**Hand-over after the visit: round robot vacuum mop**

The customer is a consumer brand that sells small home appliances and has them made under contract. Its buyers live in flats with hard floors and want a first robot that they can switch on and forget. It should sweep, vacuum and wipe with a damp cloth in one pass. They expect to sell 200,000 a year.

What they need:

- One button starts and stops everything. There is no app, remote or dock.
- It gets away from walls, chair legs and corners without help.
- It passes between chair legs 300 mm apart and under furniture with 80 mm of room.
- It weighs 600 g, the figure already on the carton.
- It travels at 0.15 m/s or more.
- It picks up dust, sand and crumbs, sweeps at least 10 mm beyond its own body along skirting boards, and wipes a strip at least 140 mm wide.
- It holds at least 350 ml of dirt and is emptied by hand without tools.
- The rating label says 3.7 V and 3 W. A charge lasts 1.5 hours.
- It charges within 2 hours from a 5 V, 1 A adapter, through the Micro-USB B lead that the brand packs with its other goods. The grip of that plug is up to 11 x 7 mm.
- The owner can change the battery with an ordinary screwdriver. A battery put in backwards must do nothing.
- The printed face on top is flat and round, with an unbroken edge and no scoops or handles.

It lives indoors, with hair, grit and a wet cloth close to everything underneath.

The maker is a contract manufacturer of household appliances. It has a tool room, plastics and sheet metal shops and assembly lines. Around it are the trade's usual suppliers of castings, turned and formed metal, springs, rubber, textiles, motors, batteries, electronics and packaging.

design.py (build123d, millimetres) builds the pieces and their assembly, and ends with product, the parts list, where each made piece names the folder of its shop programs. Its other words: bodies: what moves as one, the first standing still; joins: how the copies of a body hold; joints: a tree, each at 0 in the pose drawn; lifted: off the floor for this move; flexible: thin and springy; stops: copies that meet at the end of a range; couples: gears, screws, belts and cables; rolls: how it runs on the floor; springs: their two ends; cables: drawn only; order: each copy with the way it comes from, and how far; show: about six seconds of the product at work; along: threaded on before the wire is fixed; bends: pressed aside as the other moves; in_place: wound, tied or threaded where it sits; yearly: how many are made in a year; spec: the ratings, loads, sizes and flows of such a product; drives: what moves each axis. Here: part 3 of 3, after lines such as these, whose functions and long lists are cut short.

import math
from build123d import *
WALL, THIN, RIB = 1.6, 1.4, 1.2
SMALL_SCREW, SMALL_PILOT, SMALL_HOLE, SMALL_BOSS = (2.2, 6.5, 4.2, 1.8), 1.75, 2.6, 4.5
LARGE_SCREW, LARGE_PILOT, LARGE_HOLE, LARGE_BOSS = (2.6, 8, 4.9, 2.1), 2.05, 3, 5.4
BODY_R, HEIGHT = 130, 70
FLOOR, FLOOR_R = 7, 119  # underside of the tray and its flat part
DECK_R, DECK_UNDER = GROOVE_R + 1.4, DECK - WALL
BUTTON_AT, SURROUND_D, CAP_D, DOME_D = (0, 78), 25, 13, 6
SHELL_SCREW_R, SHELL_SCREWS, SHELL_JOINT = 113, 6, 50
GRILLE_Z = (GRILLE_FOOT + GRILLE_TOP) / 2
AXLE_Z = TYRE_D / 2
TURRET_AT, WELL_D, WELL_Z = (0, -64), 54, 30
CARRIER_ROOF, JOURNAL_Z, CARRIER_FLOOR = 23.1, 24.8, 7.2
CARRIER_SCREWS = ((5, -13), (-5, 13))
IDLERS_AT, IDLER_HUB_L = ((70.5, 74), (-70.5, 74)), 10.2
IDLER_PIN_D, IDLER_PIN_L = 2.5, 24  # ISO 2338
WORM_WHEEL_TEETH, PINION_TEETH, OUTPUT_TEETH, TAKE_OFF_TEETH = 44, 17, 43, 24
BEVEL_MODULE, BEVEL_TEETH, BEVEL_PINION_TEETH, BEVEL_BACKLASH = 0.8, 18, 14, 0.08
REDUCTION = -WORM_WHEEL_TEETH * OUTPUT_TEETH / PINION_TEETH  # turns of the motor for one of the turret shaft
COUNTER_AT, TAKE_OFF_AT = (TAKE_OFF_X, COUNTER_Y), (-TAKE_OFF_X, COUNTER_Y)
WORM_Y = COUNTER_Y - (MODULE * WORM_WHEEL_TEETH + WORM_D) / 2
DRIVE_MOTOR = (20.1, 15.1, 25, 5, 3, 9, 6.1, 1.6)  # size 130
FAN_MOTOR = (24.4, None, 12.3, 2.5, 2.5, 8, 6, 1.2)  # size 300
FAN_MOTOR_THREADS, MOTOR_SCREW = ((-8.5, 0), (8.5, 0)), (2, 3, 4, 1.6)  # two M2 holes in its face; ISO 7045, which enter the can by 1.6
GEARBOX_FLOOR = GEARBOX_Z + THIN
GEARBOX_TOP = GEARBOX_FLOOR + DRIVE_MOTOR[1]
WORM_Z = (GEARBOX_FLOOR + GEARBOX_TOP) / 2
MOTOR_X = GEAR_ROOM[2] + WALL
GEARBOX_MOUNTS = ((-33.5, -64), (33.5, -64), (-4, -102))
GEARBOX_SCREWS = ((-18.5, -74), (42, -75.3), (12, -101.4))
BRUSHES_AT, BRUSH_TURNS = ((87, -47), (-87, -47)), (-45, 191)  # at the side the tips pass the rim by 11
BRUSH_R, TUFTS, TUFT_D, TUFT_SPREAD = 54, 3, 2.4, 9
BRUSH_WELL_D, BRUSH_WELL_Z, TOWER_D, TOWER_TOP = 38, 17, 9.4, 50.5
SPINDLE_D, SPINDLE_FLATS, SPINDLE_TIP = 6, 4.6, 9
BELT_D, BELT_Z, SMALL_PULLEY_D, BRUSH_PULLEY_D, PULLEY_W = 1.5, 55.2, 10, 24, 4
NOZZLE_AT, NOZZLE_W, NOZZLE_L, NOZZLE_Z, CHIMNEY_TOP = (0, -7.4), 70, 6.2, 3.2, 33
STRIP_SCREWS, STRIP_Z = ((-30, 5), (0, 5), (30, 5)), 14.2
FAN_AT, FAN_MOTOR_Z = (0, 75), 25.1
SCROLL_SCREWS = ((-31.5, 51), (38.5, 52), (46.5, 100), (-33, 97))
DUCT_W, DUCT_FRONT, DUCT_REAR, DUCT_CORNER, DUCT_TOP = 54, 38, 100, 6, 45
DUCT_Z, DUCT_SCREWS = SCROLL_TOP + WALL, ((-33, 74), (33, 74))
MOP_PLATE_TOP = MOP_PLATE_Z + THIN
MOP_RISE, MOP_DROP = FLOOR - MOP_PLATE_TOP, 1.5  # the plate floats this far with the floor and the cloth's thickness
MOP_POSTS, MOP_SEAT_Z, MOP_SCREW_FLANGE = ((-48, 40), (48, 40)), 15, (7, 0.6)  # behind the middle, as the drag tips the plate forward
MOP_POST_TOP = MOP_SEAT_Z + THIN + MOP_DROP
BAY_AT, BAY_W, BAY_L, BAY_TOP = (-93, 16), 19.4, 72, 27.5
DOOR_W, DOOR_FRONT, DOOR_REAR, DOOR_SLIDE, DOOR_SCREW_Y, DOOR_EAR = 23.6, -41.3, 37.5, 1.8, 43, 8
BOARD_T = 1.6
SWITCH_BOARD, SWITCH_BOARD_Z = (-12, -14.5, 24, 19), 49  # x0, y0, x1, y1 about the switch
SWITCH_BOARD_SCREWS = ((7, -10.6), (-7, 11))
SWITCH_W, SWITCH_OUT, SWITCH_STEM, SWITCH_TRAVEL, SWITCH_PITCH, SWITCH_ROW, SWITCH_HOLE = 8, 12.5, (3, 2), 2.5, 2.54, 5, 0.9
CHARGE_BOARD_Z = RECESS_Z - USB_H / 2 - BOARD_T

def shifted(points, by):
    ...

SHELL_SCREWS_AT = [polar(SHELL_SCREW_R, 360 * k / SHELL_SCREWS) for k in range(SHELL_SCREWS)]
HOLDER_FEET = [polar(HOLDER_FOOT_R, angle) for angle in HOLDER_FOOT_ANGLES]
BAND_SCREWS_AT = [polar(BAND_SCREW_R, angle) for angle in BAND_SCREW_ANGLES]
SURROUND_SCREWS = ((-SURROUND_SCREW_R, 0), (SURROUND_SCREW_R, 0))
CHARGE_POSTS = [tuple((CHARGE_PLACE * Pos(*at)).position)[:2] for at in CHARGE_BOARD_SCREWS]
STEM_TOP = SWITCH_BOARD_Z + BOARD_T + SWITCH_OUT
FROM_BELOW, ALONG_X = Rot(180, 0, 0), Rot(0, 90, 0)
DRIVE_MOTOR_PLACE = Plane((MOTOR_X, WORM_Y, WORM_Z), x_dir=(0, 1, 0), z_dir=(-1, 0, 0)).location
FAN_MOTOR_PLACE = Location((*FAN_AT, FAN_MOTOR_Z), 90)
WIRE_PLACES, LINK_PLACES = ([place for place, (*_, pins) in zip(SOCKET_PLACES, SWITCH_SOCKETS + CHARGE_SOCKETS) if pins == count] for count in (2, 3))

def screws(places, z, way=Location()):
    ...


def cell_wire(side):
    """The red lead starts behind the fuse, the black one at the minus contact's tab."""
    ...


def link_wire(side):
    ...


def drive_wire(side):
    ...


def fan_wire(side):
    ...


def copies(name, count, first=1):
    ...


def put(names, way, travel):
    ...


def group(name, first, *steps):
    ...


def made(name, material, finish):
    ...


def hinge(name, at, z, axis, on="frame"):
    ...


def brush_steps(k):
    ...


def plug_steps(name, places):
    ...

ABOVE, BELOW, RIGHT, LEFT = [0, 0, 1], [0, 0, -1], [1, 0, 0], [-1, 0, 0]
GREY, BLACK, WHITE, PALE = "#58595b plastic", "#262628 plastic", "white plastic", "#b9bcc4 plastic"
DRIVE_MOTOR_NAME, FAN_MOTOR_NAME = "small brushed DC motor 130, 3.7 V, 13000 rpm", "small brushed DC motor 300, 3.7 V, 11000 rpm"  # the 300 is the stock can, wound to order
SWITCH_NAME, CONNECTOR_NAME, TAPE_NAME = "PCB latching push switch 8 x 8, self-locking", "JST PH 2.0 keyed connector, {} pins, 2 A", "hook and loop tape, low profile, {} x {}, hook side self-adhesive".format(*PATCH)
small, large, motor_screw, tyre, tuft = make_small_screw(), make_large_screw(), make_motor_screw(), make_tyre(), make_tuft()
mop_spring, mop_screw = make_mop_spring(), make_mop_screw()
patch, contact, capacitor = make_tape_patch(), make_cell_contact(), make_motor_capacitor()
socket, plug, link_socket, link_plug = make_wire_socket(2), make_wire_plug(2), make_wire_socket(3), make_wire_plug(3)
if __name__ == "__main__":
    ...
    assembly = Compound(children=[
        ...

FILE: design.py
        *[place * link_plug for place in LINK_PLACES],  # Link plug
        *[place * Pos(0, 0, 0.35 - size[2] - size[4]) * capacitor for place, size in ((DRIVE_MOTOR_PLACE, DRIVE_MOTOR), (FAN_MOTOR_PLACE, FAN_MOTOR))],  # Motor capacitor
        *[place * large for place in screws(SHELL_SCREWS_AT, SHELL_JOINT - WALL, FROM_BELOW)],  # Shell screw
        *[place * large for place in screws(GEARBOX_MOUNTS, GEARBOX_FLOOR)],  # Mounting screw
        *[place * large for place in screws(SCROLL_SCREWS, DUCT_Z)],  # Scroll screw
        *[place * large for place in screws(CHARGE_POSTS, CHARGE_BOARD_Z + BOARD_T)],  # Charge board screw
        *[place * small for place in screws(BAND_SCREWS_AT, DECK_UNDER, FROM_BELOW)],  # Band screw
        *[place * small for place in screws(shifted(SURROUND_SCREWS, BUTTON_AT), DECK_UNDER, FROM_BELOW)],  # Surround screw
        *[place * small for place in screws(GEARBOX_SCREWS, GEARBOX_TOP + THIN)],  # Gearbox screw
        *[place * small for place in screws(shifted(CARRIER_SCREWS, TURRET_AT), CARRIER_FLOOR - THIN, FROM_BELOW)],  # Turret screw
        *[place * small for place in screws(BRUSHES_AT, SPINDLE_TIP - WALL, FROM_BELOW)],  # Brush screw
        *[place * small for place in screws(STRIP_SCREWS, STRIP_Z + THIN)],  # Strip screw
        *[place * small for place in screws(DUCT_SCREWS, DUCT_TOP)],  # Duct screw
        *[place * small for place in screws(shifted(SWITCH_BOARD_SCREWS, BUTTON_AT), SWITCH_BOARD_Z + BOARD_T)],  # Switch board screw
        *[place * small for place in screws(shifted(HOLDER_FEET, FAN_AT), FLOOR, FROM_BELOW)],  # Holder screw
        *[FAN_MOTOR_PLACE * place * motor_screw for place in screws(FAN_MOTOR_THREADS, THIN)],  # Motor screw
        *[place * mop_screw for place in screws(MOP_POSTS, MOP_POST_TOP)],  # Mop screw
        Pos(BAY_AT[0], BAY_AT[1] + DOOR_SCREW_Y, FLOOR) * FROM_BELOW * small,  # Door screw-1
    ])

product = {
    "name": "Round robot vacuum cleaner and mop",
    "yearly": 200000,
    "pieces": {
        **made("Base tray", "ABS", "#48494b plastic"),
        **made("Upper shell", "ABS", GREY),
        **made("Front band", "ABS", GREY),
        **made("Lid", "ABS", GREY),
        **made("Button surround", "ABS", "#48494b plastic"),
        **made("Button cap", "PC", "#9a9db8 plastic"),  # translucent, lit by the run lamp
        **made("Exhaust grille", "ABS", GREY),
        **made("Battery door", "ABS", "#48494b plastic"),
        **made("Dust bin", "PP", PALE),
        **made("Bin cover", "PP", PALE),
        **made("Filter", "felt", "white felt"),  # polyester nonwoven
        **made("Filter frame", "PP", PALE),
        **made("Bin gasket", "foam", "black foam"),
        **made("Scraper lip", "TPE", PALE),
        **made("Lip strip", "ABS", BLACK),
        **made("Scroll cover", "ABS", BLACK),
        **made("Inlet duct", "ABS", BLACK),
        **made("Fan holder", "ABS", BLACK),
        **made("Impeller", "PP", "#dcdce4 plastic"),
        **made("Mop cloth", "felt", "white felt"),  # microfibre nonwoven
        **made("Mop plate", "ABS", BLACK),
        **made("Mop spring", "stainless steel 304", "stainless steel"),
        **made("Gearbox base", "acetal (POM)", BLACK),  # both halves are the steel shafts' greased bearings
        **made("Gearbox cover", "acetal (POM)", BLACK),
        **made("Worm", "acetal (POM)", WHITE),
        **made("Worm wheel", "PA6", WHITE),
        **made("Output gear", "acetal (POM)", WHITE),
        **made("Take-off gear", "acetal (POM)", WHITE),
        **made("Bevel gear", "acetal (POM)", WHITE),
        **made("Bevel pinion", "PA6", WHITE),
        **made("Countershaft", "cold-heading steel C10C", "nickel"),
        **made("Gear pin", "cold-heading steel C10C", "nickel"),
        **made("Turret shaft", "cold-heading steel C10C", "nickel"),
        **made("Drive axle", "cold-heading steel C10C", "nickel"),
        **made("Turret carrier", "acetal (POM)", BLACK),
        **made("Turret cover", "ABS", BLACK),
        **made("Drive hub", "ABS", BLACK),
        **made("Idler hub", "ABS", BLACK),
        **made("Tyre", "TPE", "#333436 rubber"),
        **made("Brush pulley", "acetal (POM)", BLACK),
        **made("Brush hub", "PP", BLACK),
        **made("Switch board", "FR4", "green"),
        **made("Charge board", "FR4", "green"),
        "Drive motor": {"bought": DRIVE_MOTOR_NAME, "material": "steel", "finish": "zinc steel", "grams": 16.6},
        "Drive motor shaft": {"bought": DRIVE_MOTOR_NAME, "material": "steel", "finish": "steel", "grams": 0.27},
        "Fan motor": {"bought": FAN_MOTOR_NAME, "material": "steel", "finish": "zinc steel", "grams": 21.6, "threads": [{"male": False, "d": MOTOR_SCREW[0], "pitch": 0.4, "from": [*at, 0], "to": [*at, -3]} for at in FAN_MOTOR_THREADS]},
        "Fan motor shaft": {"bought": FAN_MOTOR_NAME, "material": "steel", "finish": "steel", "grams": 0.24},
        "Motor capacitor": {"bought": "ceramic disc capacitor 100 nF 50 V, tinned leads", "material": "tinned copper", "finish": "#c8702a plastic", "grams": 0.15},
        "Cell": {"bought": "lithium-ion cell 18650, 3.7 V 1.5 Ah", "material": "steel", "finish": "blue plastic", "grams": 40},
        "Cell contact": {"bought": "leaf spring battery contact for 18650, with solder tab", "material": "spring steel", "finish": "nickel", "grams": 1.1, "flexible": True},
        "Cell fuse": {"bought": "resettable PTC strap fuse, holds 1.75 A, trips at 3.8 A, nickel tabs", "material": "nickel", "finish": "nickel", "grams": 0.4},
        "Switch body": {"bought": SWITCH_NAME, "material": "pa66", "finish": "black plastic", "grams": 0.84},
        "Switch stem": {"bought": SWITCH_NAME, "material": "pom", "finish": WHITE, "grams": 0.11},
        "USB socket": {"bought": "Micro-USB B socket, 5 V 1.8 A", "material": "brass", "finish": "nickel", "grams": 0.3},
        "Wire socket": {"bought": CONNECTOR_NAME.format(2), "material": "pa66", "finish": WHITE, "grams": 0.15},
        "Wire plug": {"bought": CONNECTOR_NAME.format(2), "material": "pa66", "finish": WHITE, "grams": 0.12},
        "Link socket": {"bought": CONNECTOR_NAME.format(3), "material": "pa66", "finish": WHITE, "grams": 0.21},
        "Link plug": {"bought": CONNECTOR_NAME.format(3), "material": "pa66", "finish": WHITE, "grams": 0.17},
        "Belt": {"bought": "round drive belt 1.5 mm, endless, 216 long", "material": "polyurethane", "finish": "#e4e4e0 rubber", "grams": 0.44, "flexible": True},
        "Bristle tuft": {"bought": "nylon bristle tuft 2.4 x 46, with anchor", "material": "nylon", "finish": "black plastic", "grams": 0.2, "flexible": True},
        "Hook patch": {"bought": TAPE_NAME, "material": "fabric", "finish": "white fabric", "grams": 1.1},
        "Loop patch": {"bought": TAPE_NAME, "material": "fabric", "finish": "white fabric", "grams": 0.8},
        "Idler pin": {"bought": f"ISO2338 {IDLER_PIN_D}x{IDLER_PIN_L}"},
        **{f"{name} screw": {"bought": "TAPPING {}x{}".format(*LARGE_SCREW)} for name in ("Shell", "Mounting", "Scroll", "Charge board")},
        **{f"{name} screw": {"bought": "TAPPING {}x{}".format(*SMALL_SCREW)} for name in ("Band", "Surround", "Gearbox", "Turret", "Brush", "Strip", "Duct", "Switch board", "Holder", "Door")},
        "Motor screw": {"bought": "ISO7045 M{}x{}".format(*MOTOR_SCREW)},  # with a nylon locking patch
        "Mop screw": {"bought": "flange head tapping screw {} x {}".format(*SMALL_SCREW), "material": "steel", "finish": "zinc steel", "grams": 0.4, "threads": [{"male": True, "d": SMALL_SCREW[0], "pitch": -0.8, "from": [0, 0, 0], "to": [0, 0, -SMALL_SCREW[1]]}]},
    },
    "bodies": {
        "frame": ["Base tray-1"],
        "swivel": ["Turret carrier-1", "Turret cover-1", *copies("Turret screw", 2)],
        "drive wheels": ["Drive axle-1", "Bevel pinion-1", *copies("Drive hub", 2), *copies("Tyre", 2)],
        "turret shaft": ["Turret shaft-1", "Bevel gear-1", "Output gear-1"],
        "countershaft": ["Countershaft-1", "Worm wheel-1", "Take-off gear-1"],
        "drive rotor": ["Drive motor shaft-1", "Worm-1"],
        "take-off": ["Take-off gear-2"],
        "right brush": ["Brush pulley-1", "Brush hub-1", "Brush screw-1", *copies("Bristle tuft", TUFTS)],
        "left brush": ["Brush pulley-2", "Brush hub-2", "Brush screw-2", *copies("Bristle tuft", TUFTS, TUFTS + 1)],
        "fan": ["Fan motor shaft-1", "Impeller-1"],
        "right idler": ["Idler hub-1", "Tyre-3"],
        "left idler": ["Idler hub-2", "Tyre-4"],
        "button": ["Switch stem-1", "Button cap-1"],
        "mop": ["Mop plate-1", "Mop cloth-1", *copies("Hook patch", 2), *copies("Loop patch", 2), *copies("Mop screw", 2)],
    },
    "joins": [
        *[[gear, "Turret shaft-1", "press"] for gear in ("Bevel gear-1", "Output gear-1")],
        *[[gear, "Countershaft-1", "press"] for gear in ("Worm wheel-1", "Take-off gear-1")],
        *[[part, "Drive axle-1", "press"] for part in ("Bevel pinion-1", *copies("Drive hub", 2))],
        *[[tyre, hub, "press"] for tyre, hub in zip(copies("Tyre", 4), copies("Drive hub", 2) + copies("Idler hub", 2))],
        *[[tuft, f"Brush hub-{k // TUFTS + 1}", "press"] for k, tuft in enumerate(copies("Bristle tuft", 2 * TUFTS))],  # a wire anchor bites into the hole's wall
        *[[dowel, "Base tray-1", "snap"] for dowel in copies("Idler pin", 2)],
        *[[patch, "Mop plate-1", "glue"] for patch in copies("Hook patch", 2)],
        *[[patch, "Mop cloth-1", "sew"] for patch in copies("Loop patch", 2)],
        *[[part, "Switch board-1", "solder"] for part in ("Switch body-1", "Link socket-1", *copies("Wire socket", 2))],
        *[[part, "Charge board-1", "solder"] for part in ("USB socket-1", "Link socket-2", "Wire socket-3")],
        ["Cell-1", "Battery door-1", "rests"],  # and both contacts press on its ends
        ["Cell fuse-1", "Cell contact-2", "solder"],
        ["Motor capacitor-1", "Drive motor-1", "solder"],
        ["Motor capacitor-2", "Fan motor-1", "solder"],
        ["Worm-1", "Drive motor shaft-1", "press"],
        ["Impeller-1", "Fan motor shaft-1", "press"],
        ["Gear pin-1", "Gearbox cover-1", "press"],
        ["Button cap-1", "Switch stem-1", "rests"],  # captive between deck and surround
        ["Filter frame-1", "Dust bin-1", "press"],
        ["Bin gasket-1", "Inlet duct-1", "glue"],
        ["Bin cover-1", "Dust bin-1", "snap"],
        ["Dust bin-1", "Upper shell-1", "snap"],
        ["Lid-1", "Upper shell-1", "snap"],
    ],
    "bends": [[contact, "Cell-1"] for contact in copies("Cell contact", 2)],
    "joints": [
        hinge("turret shaft", TURRET_AT, JOURNAL_Z, ABOVE),
        hinge("swivel", TURRET_AT, JOURNAL_Z, ABOVE, on="turret shaft"),  # it bears in the tray; its angle is taken against the shaft, as the bevel gears make a differential
        hinge("drive wheels", TURRET_AT, AXLE_Z, RIGHT, on="swivel"),
        hinge("countershaft", COUNTER_AT, WORM_Z, ABOVE),
        hinge("drive rotor", (MOTOR_X, WORM_Y), WORM_Z, LEFT),
        hinge("take-off", TAKE_OFF_AT, BELT_Z, ABOVE),
        hinge("right brush", BRUSHES_AT[0], TOWER_TOP, ABOVE),
        hinge("left brush", BRUSHES_AT[1], TOWER_TOP, ABOVE),
        hinge("fan", FAN_AT, FAN_MOTOR_Z, ABOVE),
        hinge("right idler", IDLERS_AT[0], AXLE_Z, RIGHT),
        hinge("left idler", IDLERS_AT[1], AXLE_Z, RIGHT),
        {"name": "button", "type": "slide", "on": "frame", "moves": "button", "at": [*BUTTON_AT, STEM_TOP], "axis": BELOW, "range": [0, SWITCH_TRAVEL]},
        {"name": "mop", "type": "slide", "on": "frame", "moves": "mop", "at": [0, MOP_POSTS[0][1], MOP_SEAT_Z], "axis": ABOVE, "range": [-MOP_DROP, MOP_RISE], "lifted": True},  # the floor holds it up; it drops when the robot is lifted
    ],
    "stops": [{"joint": "mop", "at": -MOP_DROP, "between": ["Mop screw-1", "Base tray-1"]}, {"joint": "mop", "at": MOP_RISE, "between": ["Mop plate-1", "Base tray-1"]}],
    "springs": [{"copy": spring, "from": ["frame", [*at, MOP_SEAT_Z]], "to": ["mop", [*at, MOP_PLATE_TOP]]} for spring, at in zip(copies("Mop spring", 2), MOP_POSTS)],
    "couples": [
        {"follows": "drive wheels", "drive": "swivel", "ratio": -BEVEL_TEETH / BEVEL_PINION_TEETH, "between": ["Bevel pinion-1", "Bevel gear-1"]},
        {"follows": "countershaft", "drive": "drive rotor", "ratio": 1 / WORM_WHEEL_TEETH, "between": ["Worm wheel-1", "Worm-1"]},
        {"follows": "turret shaft", "drive": "countershaft", "ratio": -PINION_TEETH / OUTPUT_TEETH, "between": ["Output gear-1", "Worm wheel-1"]},
        {"follows": "take-off", "drive": "countershaft", "ratio": -1, "between": ["Take-off gear-2", "Take-off gear-1"]},
        {"follows": "right brush", "drive": "countershaft", "between": ["Brush pulley-1", "Take-off gear-1"], "belt": "Belt-1"},
        {"follows": "left brush", "drive": "take-off", "between": ["Brush pulley-2", "Take-off gear-2"], "belt": "Belt-2"},
    ],
    # One motor drives wheels, swivel and brushes; it is rated at its own shaft
    # At a friction of 0.15 the worm passes 0.38 of its power: brushes and belts (0.007 N m at the countershaft) and 0.5 N of drag with the mop (0.004) ask 0.00066 N m.
    # Both tyres are fast on the axle, so their grip holds the turret's heading, and the body trails into line behind it within about 3 s of a bump.
    # When the body is blocked the pull rises to 1 to 1.6 N, by the floor; then one tyre slips, and the bevel gear carries the turret round (0.0012 N m at the motor).
    "drives": [
        {"joint": "drive rotor", "by": ["Drive motor-1", "Drive motor shaft-1"], "rated": 0.0007, "peak": 0.0037, "speed": 63000},
        {"joint": "fan", "by": ["Fan motor-1", "Fan motor shaft-1"], "rated": 0.0008, "peak": 0.004, "speed": 54000},
    ],
    "rolls": {"along": [0, -1, 0], "wheels": [["drive wheels", "Tyre-1", "Tyre-2"], ["right idler", "Tyre-3"], ["left idler", "Tyre-4"]], "driven_by": "drive wheels"},
    # Rails: 5 V 0.9 A from the Micro-USB socket to the charger on the charge board (about 95% in 100 minutes); 3.7 V from the cell, 0.8 A running and under 2.5 A at the start.
    # Cell contacts -> strap fuse on the plus tab -> charge board BT1 (a transistor in the minus lead that blocks a reversed cell, then charger, and protection that opens at 2.9 V).
    # Its J2 -> switch board J2 and a 1.5 A fuse; the button switches the run lamp and Q1, which carries both motors. A detector shuts Q1 off after a second below 3.3 V, until the button is switched off. The link's yellow lead holds Q1 off while the charger is plugged in.
    # Switch board J1 -> drive motor, 0.45 A; J3 -> fan motor, 0.35 A; each behind a 0.5 A resettable fuse, which its 1.2 A of stall trips. All leads are 24 AWG. There are no brakes or encoders.
    # The leads are soldered to the contacts' tabs and the motors' terminals, and crimped in the plugs.
    "cables": [run(side) for run in (cell_wire, drive_wire, fan_wire) for side in (-1, 1)] + [link_wire(side) for side in (-2, 0, 2)],
    "order": [
        {"put": ["Base tray-1"]},

        # tray upright
        put("Gearbox base-1", ABOVE, 30),
        put(copies("Mounting screw", 3), ABOVE, 25),
        put("Scraper lip-1", ABOVE, 20),
        put("Lip strip-1", ABOVE, 15),
        put(copies("Strip screw", 3), ABOVE, 12),
        group("fan", ["Fan motor-1", "Fan motor shaft-1"], put("Motor capacitor-2", BELOW, 6), put("Fan holder-1", ABOVE, 28), put(copies("Motor screw", 2), ABOVE, 8), put("Impeller-1", ABOVE, 16)),
        put("@fan", ABOVE, 28),
        put("Scroll cover-1", ABOVE, 20),
        put(copies("Scroll screw", 4), ABOVE, 12),
        put("Inlet duct-1", ABOVE, 15),
        put(copies("Duct screw", 2), ABOVE, 10),
        put("Bin gasket-1", ABOVE, 8),
        # turned over; the scroll cover keeps the fan unit in its sockets
        put(copies("Holder screw", 3), BELOW, 10),
        put(copies("Cell contact", 2), BELOW, 30),
        group("turret", "Turret shaft-1", put("Bevel gear-1", ABOVE, 36), put("Turret carrier-1", ABOVE, 45)),
        put("@turret", BELOW, 46),
        group("mop plate", "Mop plate-1", put(copies("Hook patch", 2), BELOW, 5), put(copies("Mop spring", 2), ABOVE, 15)),
        put("@mop plate", BELOW, 15),
        # upright on a nest that backs the mop plate and the turret shaft's head
        put(copies("Mop screw", 2), ABOVE, 10),
        put("Output gear-1", ABOVE, 20),
        group("countershaft", "Countershaft-1", put("Worm wheel-1", ABOVE, 26)),
        put("@countershaft", ABOVE, 25),
        group("drive motor", ["Drive motor-1", "Drive motor shaft-1"], put("Worm-1", LEFT, 10), put("Motor capacitor-1", RIGHT, 6)),
        put("@drive motor", ABOVE, 22),
        put("Gearbox cover-1", ABOVE, 18),
        put(copies("Gearbox screw", 3), ABOVE, 12),
        put("Take-off gear-1", ABOVE, 10),
        put("Take-off gear-2", ABOVE, 10),
        put("Gear pin-1", ABOVE, 16),
        put(copies("Brush pulley", 2), ABOVE, 50),
        *[{"put": [belt], "in_place": "wound"} for belt in copies("Belt", 2)],  # each is an endless belt, stretched 5% over the pulleys' rims
        put("Cell fuse-1", ABOVE, 8),
        group("charge board", "Charge board-1", put(["USB socket-1", "Link socket-2", "Wire socket-3"], ABOVE, 8)),
        put("@charge board", ABOVE, 20),
        put(copies("Charge board screw", 2), ABOVE, 12),
        group("switch board", "Switch board-1", put(["Switch body-1", "Switch stem-1"], ABOVE, 8), put(["Link socket-1", *copies("Wire socket", 2)], ABOVE, 8)),
        put("@switch board", ABOVE, 12),
        put(copies("Switch board screw", 2), ABOVE, 10),
        *plug_steps("Wire plug", WIRE_PLACES),
        *plug_steps("Link plug", LINK_PLACES),
        put("Exhaust grille-1", ABOVE, 25),
        group("top", "Upper shell-1", put("Front band-1", ABOVE, 55), put("Button cap-1", ABOVE, 10), put("Button surround-1", ABOVE, 10), put(copies("Band screw", 4), BELOW, 45), put(copies("Surround screw", 2), BELOW, 10)),
        put("@top", ABOVE, 55),
        # turned over
        put(copies("Shell screw", SHELL_SCREWS), BELOW, 55),
        *[group(f"wheel {k + 1}", hub, put(f"Tyre-{k + 1}", RIGHT, 10)) for k, hub in enumerate(copies("Drive hub", 2))],
        group("axle", "Drive axle-1", put("Bevel pinion-1", LEFT, 20), put("@wheel 1", RIGHT, 12), put("@wheel 2", LEFT, 12)),
        put("@axle", BELOW, 30),
        put("Turret cover-1", BELOW, 16),
        put(copies("Turret screw", 2), BELOW, 10),
        *[group(f"idler {k}", f"Idler hub-{k}", put(f"Tyre-{k + 2}", RIGHT, 11), put(f"Idler pin-{k}", RIGHT, 20)) for k in (1, 2)],
        *[put(f"@idler {k}", BELOW, 30) for k in (1, 2)],
        put("Cell-1", BELOW, 25),
        {"put": ["Battery door-1"], "path": [[0, DOOR_SLIDE, 0], [0, 0, -12]]},
        put("Door screw-1", BELOW, 10),
        *brush_steps(0),
        *brush_steps(1),
        put(copies("Brush screw", 2), BELOW, 12),
        group("mop", "Mop cloth-1", put(copies("Loop patch", 2), ABOVE, 5)),
        put("@mop", BELOW, 8),
        # upright
        group("bin", "Dust bin-1", put("Filter-1", ABOVE, 16), put("Filter frame-1", ABOVE, 18), put("Bin cover-1", ABOVE, 14)),
        put("@bin", ABOVE, 68),
        put("Lid-1", ABOVE, 10),
    ],
    "show": [
        {"move": {"button": SWITCH_TRAVEL}, "seconds": 0.4},
        {"move": {"button": 1.5}, "light": True, "seconds": 0.2},
        {"move": {"drive rotor": 1080 * REDUCTION, "swivel": -1080, "fan": 3600}, "seconds": 2.2, "steady": True},
        {"move": {"drive rotor": 1440 * REDUCTION, "fan": 5400}, "seconds": 1.2, "steady": True},
        {"move": {"drive rotor": 2160 * REDUCTION, "swivel": -1800, "fan": 8280}, "seconds": 1.7, "steady": True},
        {"move": {"button": SWITCH_TRAVEL}, "seconds": 0.2},
        {"move": {"button": 0}, "seconds": 0.3},
    ],
    "spec": {
        "size": [None, 2 * BODY_R, HEIGHT],
        "grams": 600,
        "volts": 3.7,
        "watts": 3,
        "run_hours": 1.5,
        "flows": [{"of": "air", "in": [*NOZZLE_AT, NOZZLE_Z + 1], "out": [0, BODY_R - 1.5, GRILLE_Z], "bore": 2}],
    },
}
